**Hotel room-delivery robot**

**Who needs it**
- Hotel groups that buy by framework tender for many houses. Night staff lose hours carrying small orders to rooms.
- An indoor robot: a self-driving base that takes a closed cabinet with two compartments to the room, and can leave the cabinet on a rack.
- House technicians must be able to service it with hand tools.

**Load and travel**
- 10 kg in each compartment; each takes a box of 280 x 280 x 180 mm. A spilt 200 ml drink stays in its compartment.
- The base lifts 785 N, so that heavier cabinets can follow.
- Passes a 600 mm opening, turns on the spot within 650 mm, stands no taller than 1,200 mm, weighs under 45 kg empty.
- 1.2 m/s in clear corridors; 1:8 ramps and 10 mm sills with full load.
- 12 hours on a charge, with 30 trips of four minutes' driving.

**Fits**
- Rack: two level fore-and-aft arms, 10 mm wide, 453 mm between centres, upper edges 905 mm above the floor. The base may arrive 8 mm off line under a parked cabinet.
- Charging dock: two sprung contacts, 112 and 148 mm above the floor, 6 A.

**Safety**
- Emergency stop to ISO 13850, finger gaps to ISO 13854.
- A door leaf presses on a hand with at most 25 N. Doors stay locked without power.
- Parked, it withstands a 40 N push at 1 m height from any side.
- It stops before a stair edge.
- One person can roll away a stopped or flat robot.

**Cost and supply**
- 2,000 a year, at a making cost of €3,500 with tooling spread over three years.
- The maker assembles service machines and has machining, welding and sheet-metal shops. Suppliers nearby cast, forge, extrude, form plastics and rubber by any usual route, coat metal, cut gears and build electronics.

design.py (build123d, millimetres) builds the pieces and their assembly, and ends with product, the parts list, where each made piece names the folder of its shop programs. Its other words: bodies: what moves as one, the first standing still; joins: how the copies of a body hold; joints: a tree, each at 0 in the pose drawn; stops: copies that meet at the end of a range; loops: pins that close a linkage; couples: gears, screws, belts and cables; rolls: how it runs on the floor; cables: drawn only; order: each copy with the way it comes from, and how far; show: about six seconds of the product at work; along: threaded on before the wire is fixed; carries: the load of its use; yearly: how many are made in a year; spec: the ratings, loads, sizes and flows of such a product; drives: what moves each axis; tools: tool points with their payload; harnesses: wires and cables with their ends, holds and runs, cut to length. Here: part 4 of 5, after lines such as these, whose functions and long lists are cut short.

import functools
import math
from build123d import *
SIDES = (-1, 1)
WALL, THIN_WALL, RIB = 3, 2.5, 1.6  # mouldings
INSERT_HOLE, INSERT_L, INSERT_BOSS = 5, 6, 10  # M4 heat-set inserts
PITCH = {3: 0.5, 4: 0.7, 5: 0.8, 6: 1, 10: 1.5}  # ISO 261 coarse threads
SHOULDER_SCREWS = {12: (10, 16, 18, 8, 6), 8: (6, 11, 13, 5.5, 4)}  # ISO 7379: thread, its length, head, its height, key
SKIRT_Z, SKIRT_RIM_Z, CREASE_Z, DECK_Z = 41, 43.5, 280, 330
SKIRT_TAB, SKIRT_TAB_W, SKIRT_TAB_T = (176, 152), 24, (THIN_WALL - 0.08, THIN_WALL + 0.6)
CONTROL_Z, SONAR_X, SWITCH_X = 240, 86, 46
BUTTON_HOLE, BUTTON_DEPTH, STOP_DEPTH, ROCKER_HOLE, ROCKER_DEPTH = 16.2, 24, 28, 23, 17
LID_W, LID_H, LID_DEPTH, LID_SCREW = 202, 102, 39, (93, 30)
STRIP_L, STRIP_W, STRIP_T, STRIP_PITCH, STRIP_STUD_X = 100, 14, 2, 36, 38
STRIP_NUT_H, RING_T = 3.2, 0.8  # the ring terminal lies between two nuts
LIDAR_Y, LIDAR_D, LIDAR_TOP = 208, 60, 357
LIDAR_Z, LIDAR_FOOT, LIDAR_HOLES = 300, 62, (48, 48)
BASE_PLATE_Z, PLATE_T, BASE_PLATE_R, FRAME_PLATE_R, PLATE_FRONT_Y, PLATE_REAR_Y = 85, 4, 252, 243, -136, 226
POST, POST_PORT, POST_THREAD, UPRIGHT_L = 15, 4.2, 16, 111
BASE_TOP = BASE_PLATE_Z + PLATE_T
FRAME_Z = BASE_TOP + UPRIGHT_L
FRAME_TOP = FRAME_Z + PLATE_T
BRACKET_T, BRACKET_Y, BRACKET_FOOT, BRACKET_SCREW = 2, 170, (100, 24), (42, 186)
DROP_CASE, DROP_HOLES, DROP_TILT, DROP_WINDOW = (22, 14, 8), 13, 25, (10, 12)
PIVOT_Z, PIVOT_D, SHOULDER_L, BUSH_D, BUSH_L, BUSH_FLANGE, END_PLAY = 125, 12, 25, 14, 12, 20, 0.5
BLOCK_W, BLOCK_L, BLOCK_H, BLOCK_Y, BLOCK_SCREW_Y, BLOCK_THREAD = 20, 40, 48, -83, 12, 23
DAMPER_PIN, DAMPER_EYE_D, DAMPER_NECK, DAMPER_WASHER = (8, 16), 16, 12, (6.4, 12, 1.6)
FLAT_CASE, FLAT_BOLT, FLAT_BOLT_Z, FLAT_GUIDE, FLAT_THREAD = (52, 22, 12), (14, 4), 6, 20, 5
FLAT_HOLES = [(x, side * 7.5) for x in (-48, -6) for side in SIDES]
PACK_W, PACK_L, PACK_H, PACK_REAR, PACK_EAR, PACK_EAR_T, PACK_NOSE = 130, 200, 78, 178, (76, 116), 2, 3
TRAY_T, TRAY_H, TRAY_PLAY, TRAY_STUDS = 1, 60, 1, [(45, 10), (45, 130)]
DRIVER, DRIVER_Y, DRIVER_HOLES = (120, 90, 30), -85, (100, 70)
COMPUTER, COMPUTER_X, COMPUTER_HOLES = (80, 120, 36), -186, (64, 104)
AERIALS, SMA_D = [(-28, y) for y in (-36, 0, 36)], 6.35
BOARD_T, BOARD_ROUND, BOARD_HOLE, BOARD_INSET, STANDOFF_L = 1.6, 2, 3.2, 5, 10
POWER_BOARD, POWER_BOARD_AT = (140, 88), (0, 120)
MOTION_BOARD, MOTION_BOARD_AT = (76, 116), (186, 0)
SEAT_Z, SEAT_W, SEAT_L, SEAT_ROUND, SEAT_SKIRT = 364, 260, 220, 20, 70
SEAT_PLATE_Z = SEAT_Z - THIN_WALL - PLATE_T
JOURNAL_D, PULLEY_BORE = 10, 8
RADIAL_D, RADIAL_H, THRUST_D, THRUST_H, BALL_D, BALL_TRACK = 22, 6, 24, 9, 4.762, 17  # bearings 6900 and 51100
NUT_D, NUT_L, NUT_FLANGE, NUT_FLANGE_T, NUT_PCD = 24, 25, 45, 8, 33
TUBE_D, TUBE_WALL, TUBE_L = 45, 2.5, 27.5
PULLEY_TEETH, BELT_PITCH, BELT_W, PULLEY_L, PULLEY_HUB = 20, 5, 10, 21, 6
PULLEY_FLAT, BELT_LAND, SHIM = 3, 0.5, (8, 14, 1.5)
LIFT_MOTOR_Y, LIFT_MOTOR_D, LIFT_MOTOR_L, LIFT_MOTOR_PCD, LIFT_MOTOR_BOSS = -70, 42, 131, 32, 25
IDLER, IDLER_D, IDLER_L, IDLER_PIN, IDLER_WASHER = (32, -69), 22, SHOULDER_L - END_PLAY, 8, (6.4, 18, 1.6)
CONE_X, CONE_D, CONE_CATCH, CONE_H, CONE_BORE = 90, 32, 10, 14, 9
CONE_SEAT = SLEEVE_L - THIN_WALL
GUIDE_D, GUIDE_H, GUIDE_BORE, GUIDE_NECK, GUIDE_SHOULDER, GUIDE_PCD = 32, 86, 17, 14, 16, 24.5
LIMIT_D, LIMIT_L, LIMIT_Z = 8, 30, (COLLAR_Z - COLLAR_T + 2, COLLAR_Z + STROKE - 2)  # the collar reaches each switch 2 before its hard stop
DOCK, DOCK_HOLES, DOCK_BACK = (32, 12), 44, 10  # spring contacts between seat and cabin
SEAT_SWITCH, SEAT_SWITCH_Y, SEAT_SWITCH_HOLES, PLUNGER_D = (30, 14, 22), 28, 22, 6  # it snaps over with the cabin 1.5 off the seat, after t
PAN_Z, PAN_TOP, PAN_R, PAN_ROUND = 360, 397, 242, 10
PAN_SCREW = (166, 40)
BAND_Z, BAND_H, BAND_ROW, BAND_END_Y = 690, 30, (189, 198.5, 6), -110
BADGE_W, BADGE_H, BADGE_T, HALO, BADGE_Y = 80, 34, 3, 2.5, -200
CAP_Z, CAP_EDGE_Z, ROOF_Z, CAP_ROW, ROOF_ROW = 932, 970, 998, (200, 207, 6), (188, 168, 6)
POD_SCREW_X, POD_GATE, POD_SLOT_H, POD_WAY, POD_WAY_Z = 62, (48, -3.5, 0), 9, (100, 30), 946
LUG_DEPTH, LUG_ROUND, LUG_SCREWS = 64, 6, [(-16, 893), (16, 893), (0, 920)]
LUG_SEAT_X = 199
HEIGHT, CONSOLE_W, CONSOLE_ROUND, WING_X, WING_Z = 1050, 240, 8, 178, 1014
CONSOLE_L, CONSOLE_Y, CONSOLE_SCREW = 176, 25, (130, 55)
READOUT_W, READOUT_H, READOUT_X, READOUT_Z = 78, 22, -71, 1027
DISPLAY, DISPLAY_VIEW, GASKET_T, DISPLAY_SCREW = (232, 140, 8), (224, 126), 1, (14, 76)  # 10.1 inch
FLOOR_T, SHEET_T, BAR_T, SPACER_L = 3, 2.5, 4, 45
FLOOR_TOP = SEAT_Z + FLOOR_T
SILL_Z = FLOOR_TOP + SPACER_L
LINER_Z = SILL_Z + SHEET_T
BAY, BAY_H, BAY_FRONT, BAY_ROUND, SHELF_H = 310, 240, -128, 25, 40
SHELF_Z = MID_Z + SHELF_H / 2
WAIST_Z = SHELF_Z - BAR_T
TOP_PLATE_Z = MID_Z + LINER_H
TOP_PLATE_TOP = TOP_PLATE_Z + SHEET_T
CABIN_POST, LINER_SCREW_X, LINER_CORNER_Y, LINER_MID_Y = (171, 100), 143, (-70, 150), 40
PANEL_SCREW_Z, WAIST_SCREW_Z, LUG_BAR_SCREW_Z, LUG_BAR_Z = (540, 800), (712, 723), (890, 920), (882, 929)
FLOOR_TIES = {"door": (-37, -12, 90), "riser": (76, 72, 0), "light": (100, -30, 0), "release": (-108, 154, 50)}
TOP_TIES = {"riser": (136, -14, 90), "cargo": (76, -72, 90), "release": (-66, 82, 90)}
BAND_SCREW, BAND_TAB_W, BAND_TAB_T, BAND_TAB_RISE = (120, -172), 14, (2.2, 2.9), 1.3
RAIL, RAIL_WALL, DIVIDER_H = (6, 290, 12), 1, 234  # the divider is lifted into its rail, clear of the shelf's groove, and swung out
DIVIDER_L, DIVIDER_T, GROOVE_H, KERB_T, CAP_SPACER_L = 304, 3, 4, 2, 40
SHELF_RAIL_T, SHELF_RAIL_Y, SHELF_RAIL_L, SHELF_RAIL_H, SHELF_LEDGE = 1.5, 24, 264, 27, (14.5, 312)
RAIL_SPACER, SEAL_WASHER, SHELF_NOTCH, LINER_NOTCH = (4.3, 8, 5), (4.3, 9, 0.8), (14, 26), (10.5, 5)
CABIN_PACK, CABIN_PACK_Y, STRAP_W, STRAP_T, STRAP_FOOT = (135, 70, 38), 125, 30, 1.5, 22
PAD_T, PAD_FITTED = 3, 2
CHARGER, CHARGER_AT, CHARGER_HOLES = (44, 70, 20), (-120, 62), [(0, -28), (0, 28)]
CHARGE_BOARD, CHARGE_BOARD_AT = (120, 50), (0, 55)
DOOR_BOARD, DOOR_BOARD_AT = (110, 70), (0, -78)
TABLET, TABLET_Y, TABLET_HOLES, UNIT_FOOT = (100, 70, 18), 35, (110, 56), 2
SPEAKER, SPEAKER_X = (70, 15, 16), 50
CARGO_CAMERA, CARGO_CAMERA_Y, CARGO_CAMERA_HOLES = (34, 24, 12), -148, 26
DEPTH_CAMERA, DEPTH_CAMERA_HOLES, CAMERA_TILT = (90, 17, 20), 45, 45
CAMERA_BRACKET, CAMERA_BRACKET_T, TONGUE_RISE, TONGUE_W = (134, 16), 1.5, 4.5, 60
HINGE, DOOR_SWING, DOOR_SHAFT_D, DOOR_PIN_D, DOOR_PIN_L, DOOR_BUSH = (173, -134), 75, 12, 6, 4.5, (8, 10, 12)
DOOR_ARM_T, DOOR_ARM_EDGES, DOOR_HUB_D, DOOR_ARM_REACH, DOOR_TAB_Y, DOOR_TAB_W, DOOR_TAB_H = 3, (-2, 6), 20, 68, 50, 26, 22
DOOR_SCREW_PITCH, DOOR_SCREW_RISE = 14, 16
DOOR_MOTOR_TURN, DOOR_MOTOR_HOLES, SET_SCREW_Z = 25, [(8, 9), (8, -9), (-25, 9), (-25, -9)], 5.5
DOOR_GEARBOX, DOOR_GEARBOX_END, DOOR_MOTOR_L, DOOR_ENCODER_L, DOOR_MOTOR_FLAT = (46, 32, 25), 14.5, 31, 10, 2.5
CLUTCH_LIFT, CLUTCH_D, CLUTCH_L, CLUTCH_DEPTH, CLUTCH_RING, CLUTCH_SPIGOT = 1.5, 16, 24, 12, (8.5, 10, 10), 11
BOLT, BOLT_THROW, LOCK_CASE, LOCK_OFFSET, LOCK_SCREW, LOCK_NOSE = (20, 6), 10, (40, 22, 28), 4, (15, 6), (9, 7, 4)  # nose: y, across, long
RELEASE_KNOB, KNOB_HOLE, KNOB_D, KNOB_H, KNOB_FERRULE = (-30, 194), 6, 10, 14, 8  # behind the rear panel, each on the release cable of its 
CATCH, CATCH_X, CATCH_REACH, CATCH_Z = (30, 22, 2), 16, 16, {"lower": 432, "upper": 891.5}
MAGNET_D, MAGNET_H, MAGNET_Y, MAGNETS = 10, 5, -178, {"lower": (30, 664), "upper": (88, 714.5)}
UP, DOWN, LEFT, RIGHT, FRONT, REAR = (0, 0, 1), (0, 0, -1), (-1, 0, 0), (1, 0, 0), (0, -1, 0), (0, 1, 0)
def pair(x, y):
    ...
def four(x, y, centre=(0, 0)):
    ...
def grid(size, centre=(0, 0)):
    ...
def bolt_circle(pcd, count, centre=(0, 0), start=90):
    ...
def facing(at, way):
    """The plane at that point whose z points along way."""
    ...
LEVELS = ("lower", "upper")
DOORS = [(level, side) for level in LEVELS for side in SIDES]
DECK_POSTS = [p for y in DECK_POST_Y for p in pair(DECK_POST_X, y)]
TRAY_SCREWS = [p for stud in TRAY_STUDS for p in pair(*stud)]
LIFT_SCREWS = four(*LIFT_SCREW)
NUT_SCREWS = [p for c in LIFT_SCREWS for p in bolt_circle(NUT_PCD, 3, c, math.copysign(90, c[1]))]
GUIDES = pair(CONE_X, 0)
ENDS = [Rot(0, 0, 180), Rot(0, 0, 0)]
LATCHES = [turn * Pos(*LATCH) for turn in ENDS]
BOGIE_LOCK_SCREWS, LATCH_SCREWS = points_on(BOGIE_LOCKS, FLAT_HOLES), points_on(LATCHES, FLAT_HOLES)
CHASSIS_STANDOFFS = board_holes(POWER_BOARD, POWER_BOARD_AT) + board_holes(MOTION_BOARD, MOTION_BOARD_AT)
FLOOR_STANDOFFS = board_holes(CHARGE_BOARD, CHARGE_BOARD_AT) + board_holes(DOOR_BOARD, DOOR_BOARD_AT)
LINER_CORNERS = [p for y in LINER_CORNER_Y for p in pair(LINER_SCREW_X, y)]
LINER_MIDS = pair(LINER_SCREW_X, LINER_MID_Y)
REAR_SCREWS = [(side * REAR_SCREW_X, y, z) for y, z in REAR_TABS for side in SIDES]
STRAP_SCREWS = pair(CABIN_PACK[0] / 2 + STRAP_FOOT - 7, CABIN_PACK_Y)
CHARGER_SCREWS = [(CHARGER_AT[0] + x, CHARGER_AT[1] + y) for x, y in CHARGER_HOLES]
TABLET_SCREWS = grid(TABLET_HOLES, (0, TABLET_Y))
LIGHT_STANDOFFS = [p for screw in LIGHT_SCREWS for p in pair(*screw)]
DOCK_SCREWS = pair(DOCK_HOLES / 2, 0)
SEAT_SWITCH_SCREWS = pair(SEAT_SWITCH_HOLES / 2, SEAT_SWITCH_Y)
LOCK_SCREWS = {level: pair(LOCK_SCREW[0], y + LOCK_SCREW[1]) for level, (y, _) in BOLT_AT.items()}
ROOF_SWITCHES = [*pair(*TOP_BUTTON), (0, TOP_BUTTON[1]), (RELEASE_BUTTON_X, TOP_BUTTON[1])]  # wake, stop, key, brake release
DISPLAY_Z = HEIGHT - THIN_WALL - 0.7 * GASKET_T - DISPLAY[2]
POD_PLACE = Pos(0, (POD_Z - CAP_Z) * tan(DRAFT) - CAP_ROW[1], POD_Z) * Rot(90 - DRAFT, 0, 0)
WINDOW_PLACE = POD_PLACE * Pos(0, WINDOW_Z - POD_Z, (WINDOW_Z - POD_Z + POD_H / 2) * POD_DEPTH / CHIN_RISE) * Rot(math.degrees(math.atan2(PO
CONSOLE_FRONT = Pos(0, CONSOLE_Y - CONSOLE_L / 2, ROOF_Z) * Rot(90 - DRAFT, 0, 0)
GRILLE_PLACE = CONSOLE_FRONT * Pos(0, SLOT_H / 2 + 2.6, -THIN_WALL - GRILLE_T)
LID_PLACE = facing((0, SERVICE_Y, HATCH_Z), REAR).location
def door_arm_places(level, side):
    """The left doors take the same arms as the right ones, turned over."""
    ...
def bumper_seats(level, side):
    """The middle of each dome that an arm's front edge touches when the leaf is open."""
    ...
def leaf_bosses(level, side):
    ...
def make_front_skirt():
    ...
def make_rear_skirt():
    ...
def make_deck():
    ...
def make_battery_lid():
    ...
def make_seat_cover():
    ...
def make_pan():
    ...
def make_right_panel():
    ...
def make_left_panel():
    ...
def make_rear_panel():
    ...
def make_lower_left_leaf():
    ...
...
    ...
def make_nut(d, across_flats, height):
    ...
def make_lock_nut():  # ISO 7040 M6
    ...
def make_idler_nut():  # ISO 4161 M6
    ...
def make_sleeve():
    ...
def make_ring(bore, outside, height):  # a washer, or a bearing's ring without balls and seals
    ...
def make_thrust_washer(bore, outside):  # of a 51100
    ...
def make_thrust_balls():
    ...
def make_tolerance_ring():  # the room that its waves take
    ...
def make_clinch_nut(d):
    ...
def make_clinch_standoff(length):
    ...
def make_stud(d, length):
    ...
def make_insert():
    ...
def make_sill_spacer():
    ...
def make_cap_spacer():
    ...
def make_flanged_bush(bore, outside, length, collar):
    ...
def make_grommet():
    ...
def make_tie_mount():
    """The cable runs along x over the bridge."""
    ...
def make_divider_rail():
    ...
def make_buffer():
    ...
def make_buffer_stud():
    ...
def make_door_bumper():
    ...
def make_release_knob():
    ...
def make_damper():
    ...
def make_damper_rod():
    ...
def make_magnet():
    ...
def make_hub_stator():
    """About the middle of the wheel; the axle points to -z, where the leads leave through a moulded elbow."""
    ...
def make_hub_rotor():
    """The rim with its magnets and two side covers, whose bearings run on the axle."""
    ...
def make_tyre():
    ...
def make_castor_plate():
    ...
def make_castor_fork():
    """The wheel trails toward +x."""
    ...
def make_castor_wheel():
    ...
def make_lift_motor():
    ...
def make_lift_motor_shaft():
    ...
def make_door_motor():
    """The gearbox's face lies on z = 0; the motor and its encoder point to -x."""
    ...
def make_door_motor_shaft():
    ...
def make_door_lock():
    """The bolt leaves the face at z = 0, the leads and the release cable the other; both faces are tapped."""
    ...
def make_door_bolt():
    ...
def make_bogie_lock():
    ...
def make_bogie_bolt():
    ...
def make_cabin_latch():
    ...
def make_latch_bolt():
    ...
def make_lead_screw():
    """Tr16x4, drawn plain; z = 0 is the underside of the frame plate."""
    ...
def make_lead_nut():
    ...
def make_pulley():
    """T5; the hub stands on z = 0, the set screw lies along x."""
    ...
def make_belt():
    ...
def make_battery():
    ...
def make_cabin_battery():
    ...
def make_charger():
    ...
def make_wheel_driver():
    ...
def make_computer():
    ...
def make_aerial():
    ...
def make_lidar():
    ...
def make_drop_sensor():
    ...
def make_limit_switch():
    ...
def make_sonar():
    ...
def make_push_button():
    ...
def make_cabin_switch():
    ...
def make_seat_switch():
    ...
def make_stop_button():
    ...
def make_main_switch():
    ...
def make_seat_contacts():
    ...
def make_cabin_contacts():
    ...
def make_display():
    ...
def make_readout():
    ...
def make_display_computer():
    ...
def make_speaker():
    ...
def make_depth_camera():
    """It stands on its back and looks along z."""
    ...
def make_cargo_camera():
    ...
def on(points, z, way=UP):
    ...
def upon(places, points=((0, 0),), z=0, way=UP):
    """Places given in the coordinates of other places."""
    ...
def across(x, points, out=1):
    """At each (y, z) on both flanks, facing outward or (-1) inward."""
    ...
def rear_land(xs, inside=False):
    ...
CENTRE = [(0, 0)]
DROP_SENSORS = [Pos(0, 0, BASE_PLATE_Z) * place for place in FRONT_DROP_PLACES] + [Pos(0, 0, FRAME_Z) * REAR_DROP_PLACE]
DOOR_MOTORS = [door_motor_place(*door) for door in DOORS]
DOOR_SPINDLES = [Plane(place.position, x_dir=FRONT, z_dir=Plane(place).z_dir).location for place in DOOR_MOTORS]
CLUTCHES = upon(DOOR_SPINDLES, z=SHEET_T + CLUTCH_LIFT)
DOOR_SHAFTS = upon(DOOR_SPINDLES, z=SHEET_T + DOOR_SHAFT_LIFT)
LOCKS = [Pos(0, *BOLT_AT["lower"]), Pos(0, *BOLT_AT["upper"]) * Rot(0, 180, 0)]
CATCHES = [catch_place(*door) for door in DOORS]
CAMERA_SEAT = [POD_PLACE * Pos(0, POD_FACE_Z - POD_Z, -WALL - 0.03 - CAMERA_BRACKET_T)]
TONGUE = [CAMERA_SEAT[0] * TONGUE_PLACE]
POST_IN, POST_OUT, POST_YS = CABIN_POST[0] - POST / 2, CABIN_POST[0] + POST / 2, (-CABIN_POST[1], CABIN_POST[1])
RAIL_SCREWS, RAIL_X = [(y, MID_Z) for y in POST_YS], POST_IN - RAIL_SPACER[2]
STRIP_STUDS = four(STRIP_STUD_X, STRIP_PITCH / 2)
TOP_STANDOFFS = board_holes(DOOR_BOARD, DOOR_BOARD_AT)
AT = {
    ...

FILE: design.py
    "Limit switch": [facing((CONE_X + GUIDE_BORE / 2, 0, z), RIGHT).location for z in LIMIT_Z],
    "Limit switch nut": [facing((CONE_X + GUIDE_D / 2, 0, z), RIGHT).location for z in LIMIT_Z],
    "Lift tube": on(LIFT_SCREWS, SEAT_PLATE_Z - TUBE_L),
    "Seat plate": on(CENTRE, SEAT_PLATE_Z),
    "Seat screw": on(NUT_SCREWS, SEAT_PLATE_Z + PLATE_T),
    "Seat contacts": on(CENTRE, SEAT_PLATE_Z),
    "Seat contact screw": on(DOCK_SCREWS, SEAT_PLATE_Z + PLATE_T),
    "Seat switch": on([(0, SEAT_SWITCH_Y)], SEAT_PLATE_Z),
    "Seat switch screw": on(SEAT_SWITCH_SCREWS, SEAT_PLATE_Z + PLATE_T),
    "Seat cover": on(CENTRE, SEAT_Z),
    "Key cone": on(GUIDES[:1], SEAT_Z),
    "Cone": on(GUIDES[1:], SEAT_Z),
    "Cone sleeve": on(GUIDES, SEAT_Z - THIN_WALL),
    "Cone screw": on(GUIDES, SEAT_Z + CONE_SEAT),
    "Cabin latch": upon(LATCHES, z=SEAT_PLATE_Z + PLATE_T),
    "Latch bolt": upon(LATCHES, z=SEAT_PLATE_Z + PLATE_T),
    "Latch screw": on(LATCH_SCREWS, SEAT_PLATE_Z, DOWN),
    # chassis electrics
    "Battery tray": on(CENTRE, BASE_TOP),
    "Tray stud": on(TRAY_SCREWS, BASE_TOP + TRAY_T, DOWN),
    "Tray nut": on(TRAY_SCREWS, BASE_PLATE_Z, DOWN),
    "Ear nut": [facing((x, PACK_REAR - TRAY_T, z), FRONT).location for x, z in pair(*PACK_EAR)],
    "Battery": on([(0, PACK_REAR)], BASE_TOP + TRAY_T),
    "Battery screw": [facing((x, PACK_REAR + PACK_EAR_T, z), REAR).location for x, z in pair(*PACK_EAR)],
    "Wheel driver": on([(0, DRIVER_Y)], BASE_TOP),
    "Driver screw": on(grid(DRIVER_HOLES, (0, DRIVER_Y)), BASE_PLATE_Z, DOWN),
    "Drop sensor": DROP_SENSORS,
    "Drop sensor nut": upon(DROP_SENSORS, pair(DROP_HOLES / 2, 0), -PLATE_T, DOWN),
    "Drop sensor screw": upon(DROP_SENSORS, pair(DROP_HOLES / 2, 0), DROP_CASE[2]),
    "Computer": on([(COMPUTER_X, 0)], FRAME_TOP),
    "Computer screw": on(grid(COMPUTER_HOLES, (COMPUTER_X, 0)), FRAME_Z, DOWN),
    "Aerial": on([(COMPUTER_X + x, y) for x, y in AERIALS], FRAME_TOP + COMPUTER[2]),
    "Power board": on([POWER_BOARD_AT], FRAME_Z + STANDOFF_L),
    "Motion board": on([MOTION_BOARD_AT], FRAME_Z + STANDOFF_L),
    "Chassis board screw": on(CHASSIS_STANDOFFS, FRAME_Z + STANDOFF_L + BOARD_T),
    "Lidar bracket": upon(ENDS, z=FRAME_TOP),
    "Bracket screw": upon(ENDS, pair(*BRACKET_SCREW), FRAME_TOP + BRACKET_T),
    "Lidar": upon(ENDS, [(0, LIDAR_Y)], LIDAR_Z),
    "Lidar screw": upon(ENDS, grid(LIDAR_HOLES, (0, LIDAR_Y)), LIDAR_Z - BRACKET_T, DOWN),
    # chassis covers
    "Front skirt": on(CENTRE, 0),
    "Rear skirt": on(CENTRE, 0),
    "Skirt screw": on(four(*SKIRT_TAB), BASE_PLATE_Z - THIN_WALL, DOWN) + on(four(*SKIRT_TAB), FRAME_TOP + THIN_WALL),
    "Hatch insert": upon([LID_PLACE], four(*LID_SCREW)),
    "Sonar": rear_land([-SONAR_X, SONAR_X]),
    "Main switch": rear_land([-SWITCH_X]),
    "Stop button": rear_land([0]) + on(ROOF_SWITCHES[1:2], ROOF_Z),
    "Push button": rear_land([SWITCH_X]) + on(ROOF_SWITCHES[::3], ROOF_Z),
    "Panel nut": rear_land([-SONAR_X, 0, SWITCH_X, SONAR_X], inside=True) + on(ROOF_SWITCHES, ROOF_Z - WALL, DOWN),
    "Deck": on(CENTRE, DECK_Z),
    "Deck screw": on(DECK_POSTS, FRAME_TOP + UPRIGHT_L + WALL),
    "Battery lid": [LID_PLACE],
    "Lid screw": upon([LID_PLACE], four(*LID_SCREW), WALL),
    "Charging strip": upon([LID_PLACE], [(0, side * STRIP_PITCH / 2) for side in SIDES], LID_DEPTH),
    "Strip stud": upon([LID_PLACE], STRIP_STUDS, LID_DEPTH + STRIP_T, DOWN),
    "Strip nut": upon([LID_PLACE], STRIP_STUDS, LID_DEPTH - WALL, DOWN),
    "Terminal nut": upon([LID_PLACE], STRIP_STUDS[1::2], LID_DEPTH - WALL - STRIP_NUT_H - RING_T, DOWN),
    # cabin frame
    "Floor plate": on(CENTRE, SEAT_Z),
    "Floor nut": on(four(*PAN_SCREW), FLOOR_TOP),
    "Floor standoff": on(FLOOR_STANDOFFS, SEAT_Z),
    "Cabin post": on(four(*CABIN_POST), FLOOR_TOP),
    "Post foot screw": on(four(*CABIN_POST), SEAT_Z, DOWN),
    "Post head screw": on(four(*CABIN_POST), TOP_PLATE_TOP),
    "Sill spacer": on(LINER_CORNERS, FLOOR_TOP),
    "Spacer screw": on(LINER_CORNERS, SEAT_Z, DOWN),
    "Sill plate": on(CENTRE, SILL_Z),
    "Sill nut": on(LINER_MIDS, SILL_Z, DOWN) + [facing((x, y - SHEET_T, z), FRONT).location for x, y, z in REAR_SCREWS[:2]],
    "Waist bar": on(CENTRE, WAIST_Z),
    "Waist standoff": on(LIGHT_STANDOFFS, SHELF_Z, DOWN),
    "Waist nut": on(pair(*BAND_SCREW), WAIST_Z, DOWN),
    "Waist screw": [facing((x, -CABIN_POST[1] - POST / 2 - BAR_T, z), FRONT).location for z in WAIST_SCREW_Z for x, _ in pair(*CABIN_POST)],
    "Lug bar": [Plane((side * POST_OUT, 0, LUG_BAR_Z[0]), x_dir=(0, side, 0), z_dir=(side, 0, 0)).location for side in SIDES],
    "Lug bar screw": across(POST_OUT + BAR_T, [(y, z) for y in POST_YS for z in LUG_BAR_SCREW_Z]),
    "Top plate": on(CENTRE, TOP_PLATE_Z),
    "Top nut": on(LINER_MIDS, TOP_PLATE_TOP) + [facing((x, y - SHEET_T, z), FRONT).location for x, y, z in REAR_SCREWS[2:]],
    "Top standoff": on(TOP_STANDOFFS + TABLET_SCREWS, TOP_PLATE_Z),
    # compartments
    "Liner": [Pos(0, 0, LINER_Z), Pos(0, 0, TOP_PLATE_Z) * Rot(0, 180, 0)],
    "Sealing washer": on(LINER_CORNERS + LINER_MIDS, LINER_Z + THIN_WALL),
    "Floor screw": on(LINER_CORNERS + LINER_MIDS, LINER_Z + THIN_WALL + SEAL_WASHER[2]),
    "Ceiling screw": on(LINER_CORNERS + LINER_MIDS, TOP_PLATE_Z - THIN_WALL, DOWN),
    "Shelf rail": [Pos(side * RAIL_X, SHELF_RAIL_Y, SHELF_Z - SHELF_H - SHELF_RAIL_T) * turn for side, turn in zip(SIDES, ENDS)],
    "Rail spacer": across(POST_IN, RAIL_SCREWS, -1),
    "Rail screw": across(RAIL_X - SHELF_RAIL_T, RAIL_SCREWS, -1),
    "Shelf": on(CENTRE, SHELF_Z),
    "Divider": on([(-DIVIDER_T / 2, BAY_FRONT + BAY / 2 + 1)], SHELF_Z + DIVIDER_H / 2, RIGHT),
    "Divider rail": on([(0, BAY_FRONT + BAY / 2)], TOP_PLATE_Z - THIN_WALL, DOWN),
    # doors
    "Door motor": DOOR_MOTORS,
    "Door motor shaft": DOOR_SPINDLES,
    "Door motor screw": upon(DOOR_MOTORS, DOOR_MOTOR_HOLES, SHEET_T),
    "Door bush": on(pair(*HINGE), SHELF_Z),
    "Clutch hub": CLUTCHES,
    "Tolerance ring": upon(DOOR_SHAFTS, z=(CLUTCH_SPIGOT - CLUTCH_RING[2]) / 2),
    "Lower door shaft": DOOR_SHAFTS[:2],
    "Upper door shaft": DOOR_SHAFTS[2:],
    "Door set screw": upon(CLUTCHES, [(DOOR_MOTOR_FLAT + 5, 0)], SET_SCREW_Z, RIGHT),
    "Door arm": [place for door in DOORS for place in door_arm_places(*door)],
    "Lower left leaf": on(CENTRE, 0),
    "Lower right leaf": on(CENTRE, 0),
    "Upper left leaf": on(CENTRE, 0),
    "Upper right leaf": on(CENTRE, 0),
    "Leaf screw": [facing((x, y + DOOR_ARM_T, z), REAR).location for door in DOORS for x, y, z in leaf_bosses(*door)],
    "Magnet": [facing((side * MAGNETS[level][0], MAGNET_Y, MAGNETS[level][1]), FRONT).location for level, side in DOORS],
    "Door catch": CATCHES,
    "Catch screw": upon(CATCHES, pair(DOOR_SCREW_PITCH / 2, 0), CATCH[2]),
    "Door lock": LOCKS,
    "Door bolt": LOCKS,
    "Lock screw": on(LOCK_SCREWS["lower"], LINER_Z) + on(LOCK_SCREWS["upper"], TOP_PLATE_TOP),
    "Release knob": on([RELEASE_KNOB], LINER_Z) + on([RELEASE_KNOB], TOP_PLATE_Z, DOWN),
    # cabin covers
    "Pan": on(CENTRE, 0),
    "Pan screw": on(four(*PAN_SCREW), PAN_Z, DOWN),
    "Left panel": on(CENTRE, 0),
    "Right panel": on(CENTRE, 0),
    "Panel screw": across(POST_IN, [(y, z) for y in POST_YS for z in PANEL_SCREW_Z], -1),
    "Door bumper": [facing(at, (-side, 0, 0)).location for level, side in DOORS for at in bumper_seats(level, side)],
    "Rear panel": on(CENTRE, 0),
    "Rear panel screw": [facing((x, y + THIN_WALL, z), REAR).location for x, y, z in REAR_SCREWS],
    "Waist band": on(CENTRE, 0),
    "Band screw": on(pair(*BAND_SCREW), SHELF_Z + THIN_WALL),
    "Badge": on([(0, BADGE_Y)], BAND_Z, FRONT),
    "Lug": ENDS,
    "Lug insert": across(LUG_SEAT_X, LUG_SCREWS, -1),
    "Lug screw": across(POST_OUT, LUG_SCREWS, -1),
    "Cap": on(CENTRE, 0),
    "Cap insert": on(LINER_CORNERS, TOP_PLATE_TOP + CAP_SPACER_L, DOWN),
    "Cap spacer": on(LINER_CORNERS, TOP_PLATE_TOP + CAP_SPACER_L, DOWN),
    "Pod": [POD_PLACE],
    "Pod window": [WINDOW_PLACE],
    "Pod screw": upon(CAMERA_SEAT, pair(POD_SCREW_X, 0), 0, DOWN),
    "Console": on([(0, CONSOLE_Y)], ROOF_Z),
    "Console screw": on(four(*CONSOLE_SCREW, (0, CONSOLE_Y)), ROOF_Z - WALL, DOWN),
    "Grille": [GRILLE_PLACE],
    # cabin electrics
    "Cabin contacts": on(CENTRE, FLOOR_TOP, DOWN),
    "Cabin contact screw": on(DOCK_SCREWS, SEAT_Z, DOWN),
    "Cabin battery": on([(0, CABIN_PACK_Y)], FLOOR_TOP),
    "Battery pad": on([(0, CABIN_PACK_Y)], FLOOR_TOP + CABIN_PACK[2] + PAD_FITTED - PAD_T),
    "Battery strap": on([(0, CABIN_PACK_Y)], FLOOR_TOP),
    "Strap nut": on(STRAP_SCREWS, FLOOR_TOP + STRAP_T),
    "Strap screw": on(STRAP_SCREWS, SEAT_Z, DOWN),
    "Charger": on([CHARGER_AT], FLOOR_TOP),
    "Charger screw": on(CHARGER_SCREWS, SEAT_Z, DOWN),
    "Floor tie mount": [Pos(x, y, FLOOR_TOP) * Rot(0, 0, turn) for x, y, turn in FLOOR_TIES.values()],
    "Top tie mount": [Pos(x, y, TOP_PLATE_TOP) * Rot(0, 0, turn) for x, y, turn in TOP_TIES.values()],
    "Charge board": on([CHARGE_BOARD_AT], SEAT_Z + STANDOFF_L),
    "Door board": on([DOOR_BOARD_AT], SEAT_Z + STANDOFF_L) + on([DOOR_BOARD_AT], TOP_PLATE_Z + STANDOFF_L),
    "Floor board screw": on(FLOOR_STANDOFFS, SEAT_Z + STANDOFF_L + BOARD_T),
    "Top board screw": on(TOP_STANDOFFS, TOP_PLATE_Z + STANDOFF_L + BOARD_T),
    "Light board": on(CENTRE, SHELF_Z - STANDOFF_L - BOARD_T),
    "Light board screw": on(LIGHT_STANDOFFS, SHELF_Z - STANDOFF_L - BOARD_T, DOWN),
    "Display computer": on([(0, TABLET_Y)], TOP_PLATE_Z + STANDOFF_L),
    "Speaker": upon([GRILLE_PLACE], pair(SPEAKER_X, 0), -SPEAKER[2]),
    "Display computer screw": on(TABLET_SCREWS, TOP_PLATE_Z + STANDOFF_L + UNIT_FOOT),
    "Cabin switch": on(ROOF_SWITCHES[2:3], ROOF_Z),
    "Camera bracket": CAMERA_SEAT,
    "Depth camera": TONGUE,
    "Cargo camera": on([(0, CARGO_CAMERA_Y)], TOP_PLATE_TOP),
    "Camera screw": upon(TONGUE, pair(DEPTH_CAMERA_HOLES / 2, 0), -CAMERA_BRACKET_T, DOWN) + on(pair(CARGO_CAMERA_HOLES / 2, CARGO_CAMERA_Y), TOP_PLATE_Z, DOWN),
    "Display gasket": on([(0, CONSOLE_Y)], HEIGHT - THIN_WALL - GASKET_T),
    "Display": on([(0, CONSOLE_Y)], DISPLAY_Z),
    "Display bracket": on([(0, CONSOLE_Y)], DISPLAY_Z - BRACKET_T),
    "Display screw": on(four(*DISPLAY_SCREW, (0, CONSOLE_Y)), DISPLAY_Z - BRACKET_T, DOWN),
    "Readout": upon([CONSOLE_FRONT], [(READOUT_X, READOUT_Z - ROOF_Z)]),
}


def placed(name, piece):
    return [place * piece for place in AT[name]]


if __name__ == "__main__":
    assembly = Compound(children=[
        *placed("Base plate", make_base_plate()),  # Base plate
        *placed("Castor stud", make_stud(6, 20)),  # Castor stud
        *placed("Base nut", make_clinch_nut(4)),  # Base nut
        *placed("Upright", make_upright()),  # Upright
        *placed("Upright screw", make_countersunk_screw(5, 16)),  # Upright screw
        *placed("Frame plate", make_frame_plate()),  # Frame plate
        *placed("Frame nut", make_clinch_nut(4)),  # Frame nut
        *placed("Frame standoff", make_clinch_standoff(STANDOFF_L)),  # Frame standoff
        *placed("Frame screw", make_button_screw(5, 16)),  # Frame screw
        *placed("Frame post screw", make_button_screw(5, 16)),  # Frame post screw
        *placed("Grommet", make_grommet()),  # Grommet
        *placed("Castor plate", make_castor_plate()),  # Castor plate
        *placed("Castor fork", make_castor_fork()),  # Castor fork
        *placed("Castor wheel", make_castor_wheel()),  # Castor wheel
        *placed("Castor nut", make_lock_nut()),  # Castor nut
        *placed("Pivot block", make_pivot_block()),  # Pivot block
        *placed("Block screw", make_cap_screw(6, 25)),  # Block screw
        *placed("Pivot screw", make_shoulder_screw(PIVOT_D, SHOULDER_L)),  # Pivot screw
        *placed("Arm", make_arm()),  # Arm
        *placed("Arm bush", make_flanged_bush(PIVOT_D, BUSH_D, BLOCK_W, BUSH_FLANGE)),  # Arm bush
        *placed("Castor beam", make_castor_beam()),  # Castor beam
        *placed("Beam screw", make_cap_screw(6, 25)),  # Beam screw
        *placed("Hub stator", make_hub_stator()),  # Hub stator
        *placed("Hub rotor", make_hub_rotor()),  # Hub rotor
        *placed("Tyre", make_tyre()),  # Tyre
        *placed("Axle cap", make_axle_cap()),  # Axle cap
        *placed("Axle screw", make_cap_screw(6, 35)),  # Axle screw
        *placed("Damper block", make_damper_block()),  # Damper block
        *placed("Damper", make_damper()),  # Damper
        *placed("Damper rod", make_damper_rod()),  # Damper rod
        *placed("Damper washer", make_ring(*DAMPER_WASHER)),  # Damper washer
        *placed("Damper pin", make_shoulder_screw(*DAMPER_PIN)),  # Damper pin
        *placed("Bogie lock", make_bogie_lock()),  # Bogie lock
        *placed("Bogie bolt", make_bogie_bolt()),  # Bogie bolt
        *placed("Bogie lock screw", make_button_screw(3, 8)),  # Bogie lock screw
        *placed("Buffer", make_buffer()),  # Buffer
        *placed("Buffer stud", make_buffer_stud()),  # Buffer stud
        *placed("Bearing housing", make_bearing_housing()),  # Bearing housing
        *placed("Housing screw", make_button_screw(4, 12)),  # Housing screw
        *placed("Bearing outer ring", make_ring(14.4, RADIAL_D, RADIAL_H)),  # Bearing outer ring
        *placed("Bearing inner ring", make_ring(JOURNAL_D, 13.8, RADIAL_H)),  # Bearing inner ring
        *placed("Thrust housing washer", make_thrust_washer(JOURNAL_D + 1, THRUST_D)),  # Thrust housing washer
        *placed("Thrust balls", make_thrust_balls()),  # Thrust balls
        *placed("Thrust shaft washer", make_thrust_washer(JOURNAL_D, THRUST_D - 0.2)),  # Thrust shaft washer
        *placed("Lead screw", make_lead_screw()),  # Lead screw
        *placed("Lead nut", make_lead_nut()),  # Lead nut
        *placed("Shim ring", make_ring(*SHIM)),  # Shim ring
        *placed("Pulley", make_pulley()),  # Pulley
        *placed("Pulley screw", make_set_screw(4, 8)),  # Pulley screw
        *placed("Lift motor", make_lift_motor()),  # Lift motor
        *placed("Lift motor shaft", make_lift_motor_shaft()),  # Lift motor shaft
        *placed("Lift motor screw", make_button_screw(4, 10)),  # Lift motor screw
        *placed("Belt", make_belt()),  # Belt
        *placed("Idler washer", make_ring(*IDLER_WASHER)),  # Idler washer
        *placed("Idler", make_idler()),  # Idler
        *placed("Idler pin", make_shoulder_screw(IDLER_PIN, SHOULDER_L)),  # Idler pin
        *placed("Idler nut", make_idler_nut()),  # Idler nut
        *placed("Guide housing", make_guide_housing()),  # Guide housing
        *placed("Guide screw", make_button_screw(4, 12)),  # Guide screw
        *placed("Guide bush", make_flanged_bush(PIVOT_D, BUSH_D, BUSH_L, BUSH_FLANGE)),  # Guide bush
        *placed("Guide post", make_guide_post()),  # Guide post
        *placed("Stop collar", make_stop_collar()),  # Stop collar
        *placed("Stop screw", make_button_screw(5, 10)),  # Stop screw
        *placed("Limit switch", make_limit_switch()),  # Limit switch
        *placed("Limit switch nut", make_nut(8, 13, 4)),  # Limit switch nut
        *placed("Lift tube", make_lift_tube()),  # Lift tube
        *placed("Seat plate", make_seat_plate()),  # Seat plate
        *placed("Seat screw", make_countersunk_screw(4, 40)),  # Seat screw
        *placed("Seat contacts", make_seat_contacts()),  # Seat contacts
        *placed("Seat contact screw", make_countersunk_screw(3, 10)),  # Seat contact screw
        *placed("Seat switch", make_seat_switch()),  # Seat switch
        *placed("Seat switch screw", make_countersunk_screw(3, 10)),  # Seat switch screw
        *placed("Seat cover", make_seat_cover()),  # Seat cover
        *placed("Key cone", make_key_cone()),  # Key cone
        *placed("Cone", make_cone()),  # Cone
        *placed("Cone sleeve", make_sleeve()),  # Cone sleeve
        *placed("Cone screw", make_cap_screw(5, 25)),  # Cone screw
        *placed("Cabin latch", make_cabin_latch()),  # Cabin latch
        *placed("Latch bolt", make_latch_bolt()),  # Latch bolt
        *placed("Latch screw", make_button_screw(3, 8)),  # Latch screw
        *placed("Battery tray", make_battery_tray()),  # Battery tray
        *placed("Tray stud", make_stud(4, 12)),  # Tray stud
        *placed("Tray nut", make_nut(4, 7, 3.2)),  # Tray nut
        *placed("Ear nut", make_clinch_nut(4)),  # Ear nut
        *placed("Battery", make_battery()),  # Battery
        *placed("Battery screw", make_button_screw(4, 10)),  # Battery screw
        *placed("Wheel driver", make_wheel_driver()),  # Wheel driver
        *placed("Driver screw", make_button_screw(4, 10)),  # Driver screw
        *placed("Drop sensor", make_drop_sensor()),  # Drop sensor
        *placed("Drop sensor nut", make_clinch_nut(3)),  # Drop sensor nut
        *placed("Drop sensor screw", make_button_screw(3, 16)),  # Drop sensor screw
        *placed("Computer", make_computer()),  # Computer
        *placed("Computer screw", make_button_screw(4, 10)),  # Computer screw
        *placed("Aerial", make_aerial()),  # Aerial
        *placed("Power board", make_power_board()),  # Power board
        *placed("Motion board", make_motion_board()),  # Motion board
        *placed("Chassis board screw", make_button_screw(3, 6)),  # Chassis board screw
        *placed("Lidar bracket", make_lidar_bracket()),  # Lidar bracket
        *placed("Bracket screw", make_button_screw(4, 10)),  # Bracket screw
        *placed("Lidar", make_lidar()),  # Lidar
        *placed("Lidar screw", make_button_screw(3, 6)),  # Lidar screw
        *placed("Front skirt", make_front_skirt()),  # Front skirt
        *placed("Rear skirt", make_rear_skirt()),  # Rear skirt
        *placed("Skirt screw", make_button_screw(4, 10)),  # Skirt screw
        *placed("Hatch insert", make_insert()),  # Hatch insert
        *placed("Sonar", make_sonar()),  # Sonar
        *placed("Main switch", make_main_switch()),  # Main switch
        *placed("Stop button", make_stop_button()),  # Stop button
        *placed("Push button", make_push_button()),  # Push button
        *placed("Panel nut", make_nut(16, 18, 3)),  # Panel nut
        *placed("Deck", make_deck()),  # Deck
        *placed("Deck screw", make_button_screw(5, 16)),  # Deck screw
        *placed("Battery lid", make_battery_lid()),  # Battery lid
        *placed("Lid screw", make_button_screw(4, 10)),  # Lid screw
        *placed("Charging strip", make_charging_strip()),  # Charging strip
        *placed("Strip stud", make_stud(4, 12)),  # Strip stud
        *placed("Strip nut", make_nut(4, 7, 3.2)),  # Strip nut
        *placed("Terminal nut", make_nut(4, 7, 2)),  # Terminal nut
        *placed("Floor plate", make_floor_plate()),  # Floor plate
        *placed("Floor nut", make_clinch_nut(4)),  # Floor nut
        *placed("Floor standoff", make_clinch_standoff(STANDOFF_L)),  # Floor standoff
        *placed("Cabin post", make_cabin_post()),  # Cabin post
        *placed("Post foot screw", make_button_screw(5, 16)),  # Post foot screw
        *placed("Post head screw", make_button_screw(5, 16)),  # Post head screw
        *placed("Sill spacer", make_sill_spacer()),  # Sill spacer
        *placed("Spacer screw", make_button_screw(4, 10)),  # Spacer screw
        *placed("Sill plate", make_sill_plate()),  # Sill plate
        *placed("Sill nut", make_clinch_nut(4)),  # Sill nut
        *placed("Waist bar", make_waist_bar()),  # Waist bar
        *placed("Waist standoff", make_clinch_standoff(STANDOFF_L)),  # Waist standoff
        *placed("Waist nut", make_clinch_nut(4)),  # Waist nut
        *placed("Waist screw", make_button_screw(4, 16)),  # Waist screw
        *placed("Lug bar", make_lug_bar()),  # Lug bar
        *placed("Lug bar screw", make_button_screw(4, 16)),  # Lug bar screw
        *placed("Top plate", make_top_plate()),  # Top plate
        *placed("Top nut", make_clinch_nut(4)),  # Top nut
        *placed("Top standoff", make_clinch_standoff(STANDOFF_L)),  # Top standoff
        *placed("Liner", make_liner()),  # Liner
        *placed("Sealing washer", make_ring(*SEAL_WASHER)),  # Sealing washer
        *placed("Floor screw", make_button_screw(4, 12)),  # Floor screw
        *placed("Ceiling screw", make_button_screw(4, 12)),  # Ceiling screw
        *placed("Shelf rail", make_shelf_rail()),  # Shelf rail
        *placed("Rail spacer", make_ring(*RAIL_SPACER)),  # Rail spacer
        *placed("Rail screw", make_button_screw(4, 20)),  # Rail screw
        *placed("Shelf", make_shelf()),  # Shelf
        *placed("Divider", make_divider()),  # Divider
        *placed("Divider rail", make_divider_rail()),  # Divider rail
        *placed("Door motor", make_door_motor()),  # Door motor
        *placed("Door motor shaft", make_door_motor_shaft()),  # Door motor shaft
        *placed("Door motor screw", make_countersunk_screw(3, 6)),  # Door motor screw
        *placed("Door bush", make_flanged_bush(DOOR_PIN_D, *DOOR_BUSH)),  # Door bush
        *placed("Clutch hub", make_clutch_hub()),  # Clutch hub
        *placed("Tolerance ring", make_tolerance_ring()),  # Tolerance ring
        *placed("Lower door shaft", make_lower_door_shaft()),  # Lower door shaft
        *placed("Upper door shaft", make_upper_door_shaft()),  # Upper door shaft
        *placed("Door set screw", make_set_screw(4, 5)),  # Door set screw
        *placed("Door arm", make_door_arm()),  # Door arm
        *placed("Lower left leaf", make_lower_left_leaf()),  # Lower left leaf
        *placed("Lower right leaf", make_lower_right_leaf()),  # Lower right leaf

        *placed("Upper left leaf", make_upper_left_leaf()),  # Upper left leaf
        *placed("Upper right leaf", make_upper_right_leaf()),  # Upper right leaf
        *placed("Leaf screw", make_tapping_screw(9.5)),  # Leaf screw
        *placed("Magnet", make_magnet()),  # Magnet
        *placed("Door catch", make_door_catch()),  # Door catch
        *placed("Catch screw", make_tapping_screw(9.5)),  # Catch screw
        *placed("Door lock", make_door_lock()),  # Door lock
        *placed("Door bolt", make_door_bolt()),  # Door bolt
        *placed("Lock screw", make_countersunk_screw(3, 8)),  # Lock screw
        *placed("Release knob", make_release_knob()),  # Release knob
        *placed("Pan", make_pan()),  # Pan
        *placed("Pan screw", make_countersunk_screw(4, 10)),  # Pan screw
        *placed("Left panel", make_left_panel()),  # Left panel
        *placed("Right panel", make_right_panel()),  # Right panel
        *placed("Panel screw", make_tapping_screw(25)),  # Panel screw
        *placed("Door bumper", make_door_bumper()),  # Door bumper
        *placed("Rear panel", make_rear_panel()),  # Rear panel
        *placed("Rear panel screw", make_button_screw(4, 10)),  # Rear panel screw
        *placed("Waist band", make_waist_band()),  # Waist band
        *placed("Band screw", make_button_screw(4, 10)),  # Band screw
        *placed("Badge", make_badge()),  # Badge
        *placed("Lug", make_lug()),  # Lug
        *placed("Lug insert", make_insert()),  # Lug insert
        *placed("Lug screw", make_cap_screw(4, 30)),  # Lug screw
        *placed("Cap", make_cap()),  # Cap
        *placed("Cap insert", make_insert()),  # Cap insert
        *placed("Cap spacer", make_cap_spacer()),  # Cap spacer
        *placed("Pod", make_pod()),  # Pod
        *placed("Pod window", make_pod_window()),  # Pod window
        *placed("Pod screw", make_tapping_screw(13)),  # Pod screw
        *placed("Console", make_console()),  # Console
        *placed("Console screw", make_tapping_screw(13)),  # Console screw
        *placed("Grille", make_grille()),  # Grille
        *placed("Cabin contacts", make_cabin_contacts()),  # Cabin contacts
        *placed("Cabin contact screw", make_countersunk_screw(3, 10)),  # Cabin contact screw
        *placed("Cabin battery", make_cabin_battery()),  # Cabin battery
        *placed("Battery pad", make_battery_pad()),  # Battery pad
        *placed("Battery strap", make_battery_strap()),  # Battery strap
        *placed("Strap nut", make_clinch_nut(4)),  # Strap nut
        *placed("Strap screw", make_countersunk_screw(4, 10)),  # Strap screw
        *placed("Charger", make_charger()),  # Charger
        *placed("Charger screw", make_countersunk_screw(3, 8)),  # Charger screw
        *placed("Floor tie mount", make_tie_mount()),  # Floor tie mount
        *placed("Top tie mount", make_tie_mount()),  # Top tie mount
        *placed("Charge board", make_charge_board()),  # Charge board
        *placed("Door board", make_door_board()),  # Door board
        *placed("Floor board screw", make_button_screw(3, 6)),  # Floor board screw
        *placed("Top board screw", make_button_screw(3, 6)),  # Top board screw
        *placed("Light board", make_light_board()),  # Light board
        *placed("Light board screw", make_button_screw(3, 6)),  # Light board screw
        *placed("Display computer", make_display_computer()),  # Display computer
        *placed("Speaker", make_speaker()),  # Speaker
        *placed("Display computer screw", make_button_screw(3, 6)),  # Display computer screw
        *placed("Cabin switch", make_cabin_switch()),  # Cabin switch
        *placed("Camera bracket", make_camera_bracket()),  # Camera bracket
        *placed("Depth camera", make_depth_camera()),  # Depth camera
        *placed("Cargo camera", make_cargo_camera()),  # Cargo camera
        *placed("Camera screw", make_button_screw(3, 6)),  # Camera screw
        *placed("Display gasket", make_display_gasket()),  # Display gasket
        *placed("Display", make_display()),  # Display
        *placed("Display bracket", make_display_bracket()),  # Display bracket
        *placed("Display screw", make_tapping_screw(9.5)),  # Display screw
        *placed("Readout", make_readout()),  # Readout
    ])


# ---------------------------------------------------------------- bill of materials

SHEET, BAR, WHITE, GREY, BLACK = "aluminium 5052-H32", "aluminium 6061-T6", "#f1f1f4 plastic", "#7c7f85 plastic", "black plastic"
LEAVES = ["Lower left leaf", "Lower right leaf", "Upper left leaf", "Upper right leaf"]

MADE = {
    ("PC-ABS", WHITE): ["Front skirt", "Rear skirt", "Battery lid", "Pan", "Left panel", "Right panel", "Rear panel", *LEAVES],
    ("PC-ABS", GREY): ["Cap", "Pod", "Console"],
    ("ABS", "#4a4c50 plastic"): ["Seat cover"],
    ("ABS", "#c9cbd0 plastic"): ["Deck", "Liner", "Shelf", "Divider"],
    ("ABS", BLACK): ["Grille"],
    ("PC", "#fff6d8 plastic"): ["Waist band"],
    ("PC", "#0d4a4a plastic"): ["Badge"],
    ("PA6-GF30", WHITE): ["Lug"],
    ("acrylic", BLACK): ["Pod window"],
    ("foam", "black rubber"): ["Battery pad", "Display gasket"],
    (SHEET, "aluminium"): ["Base plate", "Frame plate", "Floor plate", "Sill plate", "Top plate", "Waist bar", "Lug bar", "Lidar bracket", "Battery strap", "Display bracket", "Camera bracket"],
    ("aluminium 6063-T6", "aluminium"): ["Upright", "Cabin post"],
    (BAR, "aluminium"): ["Seat plate", "Arm", "Castor beam", "Axle cap", "Pivot block", "Damper block", "Bearing housing", "Lift tube", "Guide housing"],
    ("galvanised steel DX51D", "zinc steel"): ["Battery tray", "Shelf rail", "Door catch"],
    ("mild steel S235", "zinc steel"): ["Lower door shaft", "Upper door shaft", "Clutch hub", "Stop collar"],
    ("structural steel S355", "zinc steel"): ["Door arm"],
    ("stainless steel 303", "stainless steel"): ["Guide post"],
    ("acetal (POM)", BLACK): ["Cone", "Key cone", "Idler"],
    ("brass C260", "nickel"): ["Charging strip"],
    ("FR4", "green plastic"): ["Power board", "Motion board", "Charge board", "Door board", "Light board"],
}

# Machine screws, set screws and shoulder screws carry a locking patch to DIN 267-28, which their names leave out
STANDARD = {
    "ISO7380 M3x6": ["Chassis board screw", "Floor board screw", "Top board screw", "Light board screw", "Lidar screw", "Camera screw", "Display computer screw"],
    "ISO7380 M3x8": ["Bogie lock screw", "Latch screw"],
    "ISO7380 M3x16": ["Drop sensor screw"],
    "ISO7380 M4x10": ["Lift motor screw", "Battery screw", "Driver screw", "Computer screw", "Bracket screw", "Skirt screw", "Lid screw", "Spacer screw", "Rear panel screw", "Band screw"],
    "ISO7380 M4x12": ["Housing screw", "Guide screw", "Floor screw", "Ceiling screw"],
    "ISO7380 M4x16": ["Waist screw", "Lug bar screw"],
    "ISO7380 M4x20": ["Rail screw"],
    "ISO7380 M5x10": ["Stop screw"],
    "ISO7380 M5x16": ["Frame screw", "Frame post screw", "Deck screw", "Post foot screw", "Post head screw"],
    "ISO4762 M4x30": ["Lug screw"],
    "ISO4762 M5x25": ["Cone screw"],
    "ISO4762 M6x25": ["Block screw", "Beam screw"],
    "ISO4762 M6x35": ["Axle screw"],
    "ISO10642 M3x6": ["Door motor screw"],
    "ISO10642 M3x8": ["Charger screw", "Lock screw"],
    "ISO10642 M3x10": ["Seat contact screw", "Seat switch screw", "Cabin contact screw"],
    "ISO10642 M4x10": ["Pan screw", "Strap screw"],
    "ISO10642 M4x40": ["Seat screw"],
    "ISO10642 M5x16": ["Upright screw"],
    "ISO4026 M4x5": ["Door set screw"],
    "ISO4026 M4x8": ["Pulley screw"],
    "TAPPING 3.5x9.5": ["Leaf screw", "Catch screw", "Display screw"],
    "TAPPING 3.5x13": ["Pod screw", "Console screw"],
    "TAPPING 3.5x25": ["Panel screw"],
    "ISO4032 M4": ["Tray nut", "Strip nut"],
    "ISO7089 M6": ["Damper washer"],
    "ISO7040 M6": ["Castor nut"],
    "ISO4035 M4": ["Terminal nut"],
    "ISO4035 M8x1": ["Limit switch nut"],
    "CLINCH M4": ["Base nut", "Frame nut", "Ear nut", "Floor nut", "Strap nut", "Sill nut", "Waist nut", "Top nut"],
    "CLINCH M3": ["Drop sensor nut"],
    "STUD M6x20": ["Castor stud"],
    "STANDOFF M3x10": ["Frame standoff", "Floor standoff", "Waist standoff", "Top standoff"],
    "STUD M4x12": ["Tray stud", "Strip stud"],
    "INSERT M4x6": ["Hatch insert", "Lug insert", "Cap insert"],
    "MAGNET 10x5": ["Magnet"],
    "BEARING 6900": ["Bearing outer ring", "Bearing inner ring"],
}


def threads(d, start, end, points=CENTRE, male=False, pitch=None):
    return [{"male": male, "d": d, "pitch": pitch or PITCH[d], "from": [x, y, start], "to": [x, y, end]} for x, y in points]


def bought(name, material, finish, grams, tapped=(), **more):
    return {"bought": name, "material": material, "finish": finish, "grams": grams, **({"threads": tapped} if tapped else {}), **more}


def shoulder_screw(d, length, grams):
    thread, run = SHOULDER_SCREWS[d][:2]
    return bought(f"shoulder screw {d} x {length}, M{thread}, ISO 7379, 12.9", "alloy steel 42CrMo4", "blackened steel", grams, threads(thread, -2.5, -run, male=True))


HUB_MOTOR = "6.5 inch brushless hub servo motor 24 V 250 W, 5.5 N m, 162 rpm, with spring-applied brake of 6 N m (0.5 A), Hall sensors, encoder and solid tyre"
LIFT_MOTOR = "planetary gear motor 24 V 110 rpm, 2.7 N m, 42 mm, with encoder"
DOOR_MOTOR = "self-locking worm gear motor 24 V 0.15 A, 10 rpm, 1 N m, with 6 mm D shaft, Hall encoder and leads"
DOOR_LOCK = "solenoid bolt 24 V 2 W, throw 10, bevelled, held out by its spring and drawn back by power, with leads and release cable"
BOGIE_BOLT = "flat solenoid bolt 24 V 3 W, throw 10, held out by its spring and drawn back by power, with leads"
CABIN_LATCH = "flat solenoid bolt 24 V 3 W, throw 10, held out by its spring and drawn back by power, with release lug, feedback switch and leads"
DAMPER = "hydraulic damper with eyes 6/15, stroke 30, length 128, 9 N s/mm both ways, 800 N"
CASTOR = "swivel castor, top plate 60 x 60, 65 x 22 polyurethane, trail 15, 50 kg"
LEAD_SCREW = "lead screw Tr16x4 with machined end and bronze flange nut"
THRUST_BEARING = "thrust ball bearing 51100, 10 x 24 x 9"
BUFFER = "rubber bump stop 15 x 10 on an M4 stud"

BOUGHT = {
    "Hub stator": bought(HUB_MOTOR, "steel", "steel", 1650),
    "Hub rotor": bought(HUB_MOTOR, "aluminium", "black paint", 850),
    "Tyre": bought(HUB_MOTOR, "rubber", "black rubber", 400),
    "Castor plate": bought(CASTOR, "steel", "zinc steel", 95),
    "Castor fork": bought(CASTOR, "steel", "zinc steel", 90),
    "Castor wheel": bought(CASTOR, "PA6", "#9a9ca2 plastic", 70),
    "Lift motor": bought(LIFT_MOTOR, "steel", "zinc steel", 702, threads(4, 0, -8, bolt_circle(LIFT_MOTOR_PCD, 4, start=45))),
    "Lift motor shaft": bought(LIFT_MOTOR, "steel", "steel", 12),
    "Door motor": bought(DOOR_MOTOR, "zinc", "zinc steel", 155, threads(3, 0, -5, DOOR_MOTOR_HOLES)),
    "Door motor shaft": bought(DOOR_MOTOR, "steel", "steel", 8.6),
    "Door lock": bought(DOOR_LOCK, "steel", "zinc steel", 85, threads(3, 0, -8, pair(*LOCK_SCREW)) + threads(3, -LOCK_CASE[2], 8 - LOCK_CASE[2], pair(*LOCK_SCREW))),
    "Door bolt": bought(DOOR_LOCK, "stainless steel", "stainless steel", 23),
    "Bogie lock": bought(BOGIE_BOLT, "steel", "zinc steel", 62, threads(3, 0, FLAT_THREAD, FLAT_HOLES)),
    "Bogie bolt": bought(BOGIE_BOLT, "stainless steel", "stainless steel", 14),
    "Cabin latch": bought(CABIN_LATCH, "steel", "zinc steel", 62, threads(3, 0, FLAT_THREAD, FLAT_HOLES)),
    "Latch bolt": bought(CABIN_LATCH, "stainless steel", "stainless steel", 17),
    "Damper": bought(DAMPER, "steel", "black paint", 75),
    "Damper rod": bought(DAMPER, "steel", "chrome", 33),
    "Tolerance ring": bought("tolerance ring 8.5 x 10 x 10, slips at 1.8 N m", "stainless spring steel 301", "stainless steel", 0.6),
    "Lead screw": bought(LEAD_SCREW, "steel C45", "steel", 190),
    "Lead nut": bought(LEAD_SCREW, "phosphor bronze", "bronze", 130, threads(4, 0, -NUT_FLANGE_T, bolt_circle(NUT_PCD, 3))),
    "Thrust housing washer": bought(THRUST_BEARING, "bearing steel 100Cr6", "ground steel", 7.4),
    "Thrust balls": bought(THRUST_BEARING, "bearing steel 100Cr6", "bright steel", 5),
    "Thrust shaft washer": bought(THRUST_BEARING, "bearing steel 100Cr6", "ground steel", 7.6),
    "Pulley": bought("timing pulley T5, 20 teeth, 10 mm belt, bore 8", "aluminium", "aluminium", 33,
                     [{"male": False, "d": 4, "pitch": PITCH[4], "from": [11.5, 0, PULLEY_HUB / 2], "to": [PULLEY_BORE / 2, 0, PULLEY_HUB / 2]}]),
    "Belt": bought("timing belt T5, 10 wide, endless, 800 long, 160 teeth", "TPU", "black rubber", 19, flexible=True),
    "Shim ring": bought("shim ring DIN 988, 8 x 14 x 1.5", "steel", "steel", 1.2),
    "Idler washer": bought("large washer ISO 7093, 6.4 x 18 x 1.6", "steel", "zinc steel", 2.8),
    "Idler nut": bought("hexagon flange nut M6, ISO 4161", "steel", "zinc steel", 3.8, threads(6, 0, 6)),
    "Divider rail": bought("self-adhesive U-channel 6 x 12 x 1, PVC, cut to 290", "PVC", "#c9cbd0 plastic", 11),
    "Cone sleeve": bought("compression limiter for M5, 5.5 x 7 x 10, hardened steel", "steel", "zinc steel", 1.2),
    "Rail spacer": bought("round spacer 4.3 x 8 x 5, aluminium", "aluminium", "aluminium", 0.5),
    "Sealing washer": bought("sealing washer 4.3 x 9 x 0.8, nylon", "PA6", "white plastic", 0.05),
    "Pivot screw": shoulder_screw(PIVOT_D, SHOULDER_L, 45),
    "Idler pin": shoulder_screw(IDLER_PIN, SHOULDER_L, 17),
    "Damper pin": shoulder_screw(*DAMPER_PIN, 14),
    "Arm bush": bought("flanged plain bush 12 x 14 x 20, flange 20, plastic", "acetal (POM)", "grey plastic", 1.4),
    "Guide bush": bought("flanged plain bush 12 x 14 x 12, flange 20, plastic", "acetal (POM)", "grey plastic", 0.9),
    "Door bush": bought("flanged plain bush 6 x 8 x 10, flange 12, plastic", "acetal (POM)", "grey plastic", 0.4),
    "Buffer": bought(BUFFER, "rubber NR", "black rubber", 1.5),
    "Buffer stud": bought(BUFFER, "steel", "zinc steel", 2.4, threads(4, 0, 10, male=True)),
    "Door bumper": bought("push-in rubber bumper, dome 7 x 3.5, stem 3 x 3", "rubber EPDM", "black rubber", 0.13),
    "Release knob": bought("pull knob for a 2.5 Bowden cable, with snap-in ferrule for a hole of 6", "PA6", "red plastic", 0.9),
    "Grommet": bought("rubber grommet for a hole of 26 in 4 mm, bore 20", "rubber EPDM", "black rubber", 2.8),
    **dict.fromkeys(["Floor tie mount", "Top tie mount"], bought("self-adhesive cable tie mount 13 x 13", "PA6", "white plastic", 0.3)),
    "Sill spacer": bought("hexagon standoff M4 x 45, female-female, 7 across flats, brass", "brass", "brass", 14, threads(4, 0, 10) + threads(4, SPACER_L, SPACER_L - 10)),
    "Cap spacer": bought("male-female hexagon standoff M4 x 40 + 6, 7 across flats, brass", "brass", "brass", 14,
                         threads(4, 0, -INSERT_L, male=True) + threads(4, CAP_SPACER_L, CAP_SPACER_L - 10)),
    "Battery": bought("lithium-ion pack 24 V 25 Ah, 30 A, with protection board, charge switch, thermistor, CAN gauge, 15 A blade fuse under a cap and XT60 socket", "ABS", "#24407a plastic", 3100),
    "Cabin battery": bought("lithium-ion pack 24 V 5 Ah with protection board, thermistor and lead", "PVC", "#24407a plastic", 700),
    "Charger": bought("potted buck-boost charger, 18 to 32 V in, 29.4 V 1 A out, with leads", "aluminium", "aluminium", 90, threads(3, 0, 6, CHARGER_HOLES)),
    "Wheel driver": bought("two-channel hub servo driver 24 V, 15 A a channel, CAN, with logic supply, wired torque-off input and open-drain brake output", "aluminium", "black paint", 380, threads(4, 0, 8, grid(DRIVER_HOLES))),
    "Computer": bought("fanless navigation computer 24 V 15 W with CAN, USB, Wi-Fi, 4G and LoRa", "aluminium", "dark grey paint", 350,
                       threads(4, 0, 8, grid(COMPUTER_HOLES)) + threads(SMA_D, COMPUTER[2], COMPUTER[2] + 7, AERIALS, male=True, pitch=0.7)),
    "Aerial": bought("stub aerial 50 mm, SMA", "ABS", BLACK, 6, threads(SMA_D, 0, 8, pitch=0.7)),
    "Lidar": bought("scanning lidar 5 V 2 W, 25 m, with USB lead", "PC", BLACK, 170, threads(3, 0, 6, grid(LIDAR_HOLES))),
    "Drop sensor": bought("infrared time-of-flight drop sensor 5 V 0.15 W, 1.2 m, 100 Hz", "ABS", BLACK, 4),
    "Sonar": bought("ultrasonic range sensor M16, 5 V 0.1 W, with leads", "ABS", "#d8d8dc plastic", 12, threads(16, 0, -BUTTON_DEPTH, male=True, pitch=1)),
    "Limit switch": bought("inductive proximity switch M8 x 30, 10 to 30 V, NPN, with leads", "stainless steel", "stainless steel", 10, threads(LIMIT_D, 0, LIMIT_L, male=True, pitch=1)),
    "Main switch": bought("round rocker switch, hole 23, on-off, 16 A 250 V", "PA6", BLACK, 8),
    "Stop button": bought("mushroom emergency stop switch M16, 2 NC, 3 A, with leads", "PC", "red plastic", 17, threads(16, 0, -10, male=True, pitch=1)),
    "Push button": bought("momentary push switch M16, 3 A, with leads", "stainless steel", "stainless steel", 14, threads(16, 0, -15, male=True, pitch=1)),
    "Cabin switch": bought("key switch M16, on-off, 1 A, with leads", "zinc", "nickel", 22, threads(16, 0, -15, male=True, pitch=1)),
    "Seat switch": bought("sealed snap-action plunger switch, 1 positive-opening NC and 2 NO, 3 A, with leads", "PBT-GF30", BLACK, 15, threads(3, 0, -8, pair(SEAT_SWITCH_HOLES / 2, 0))),
    "Panel nut": bought("panel nut M16 x 1, 18 across flats", "brass", "nickel", 2, threads(16, 0, 3, pitch=1)),
    "Seat contacts": bought("docking connector, 8 sprung pins, stroke 3, 5 A, with Micro-Fit socket", "PBT-GF30", BLACK, 16, threads(3, 0, -DOCK_BACK, DOCK_SCREWS)),
    "Cabin contacts": bought("docking connector, 8 gold pads, 5 A, with Micro-Fit socket", "PBT-GF30", BLACK, 15, threads(3, 0, -DOCK_BACK, DOCK_SCREWS)),
    "Display computer": bought("cased display computer 24 V 6 W with CAN, USB and amplifier", "ABS", "dark grey paint", 110),
    "Display": bought("10.1 inch touch display 5 V 4 W, USB-C", "glass", "#101318 plastic", 290),
    "Readout": bought("snap-in LED status display 78 x 22, green, 5 V 0.5 W, with leads", "PC", "#1fae6a plastic", 18),
    "Speaker": bought("boxed speaker 70 x 15, 8 ohm 2 W, with adhesive gasket and leads", "ABS", BLACK, 14),
    "Depth camera": bought("stereo depth camera 5 V 2 W, 87 by 58 degrees, with USB lead", "aluminium", "black paint", 45, threads(3, 0, 5, pair(DEPTH_CAMERA_HOLES / 2, 0))),
    "Cargo camera": bought("wide-angle camera module 5 V 1 W, with USB lead", "ABS", BLACK, 12, threads(3, 0, 5, pair(CARGO_CAMERA_HOLES / 2, 0))),
}


# ---------------------------------------------------------------- bodies, joins and joints

def every(*names):
    return [f"{name}-{k + 1}" for name in names for k in range(len(AT[name]))]


def share(k, of, *names):
    """The k-th of so many equal shares of each piece's copies."""
    return [copy for name in names for copy in every(name)[k * len(AT[name]) // of:(k + 1) * len(AT[name]) // of]]


def joined(kind, host, *names):
    """Each copy of the host takes its share of the named pieces."""
    return [[copy, holder, kind] for k, holder in enumerate(every(host)) for copy in share(k, len(AT[host]), *names)]


def hinge(name, parent, at, axis, **more):
    return {"name": name, "type": "hinge", "on": parent, "moves": name, "at": list(at), "axis": list(axis), **more}


def slide(name, parent, at, axis, low, high, **more):
    return hinge(name, parent, at, axis, range=[low, high], **more) | {"type": "slide"}


HANDS = ("left", "right")
CORNERS = [f"{end} {hand}" for end in ("front", "rear") for hand in HANDS]
DOOR_NAMES = [f"{level} {hand} door" for level in LEVELS for hand in HANDS]
HINGE_SHAFTS = every("Lower door shaft", "Upper door shaft")
DOOR_PARTS = ("Door motor shaft", "Clutch hub", "Tolerance ring", "Door set screw", "Door arm", "Leaf screw", "Magnet", "Door catch", "Catch screw")
BOLT_NAMES = [f"{level} bolt" for level in LEVELS]
BOGIE_FREE, CABIN_FREE = ({f"{hand} {bolt}": BOLT_THROW for hand in HANDS} for bolt in ("bogie bolt", "latch"))
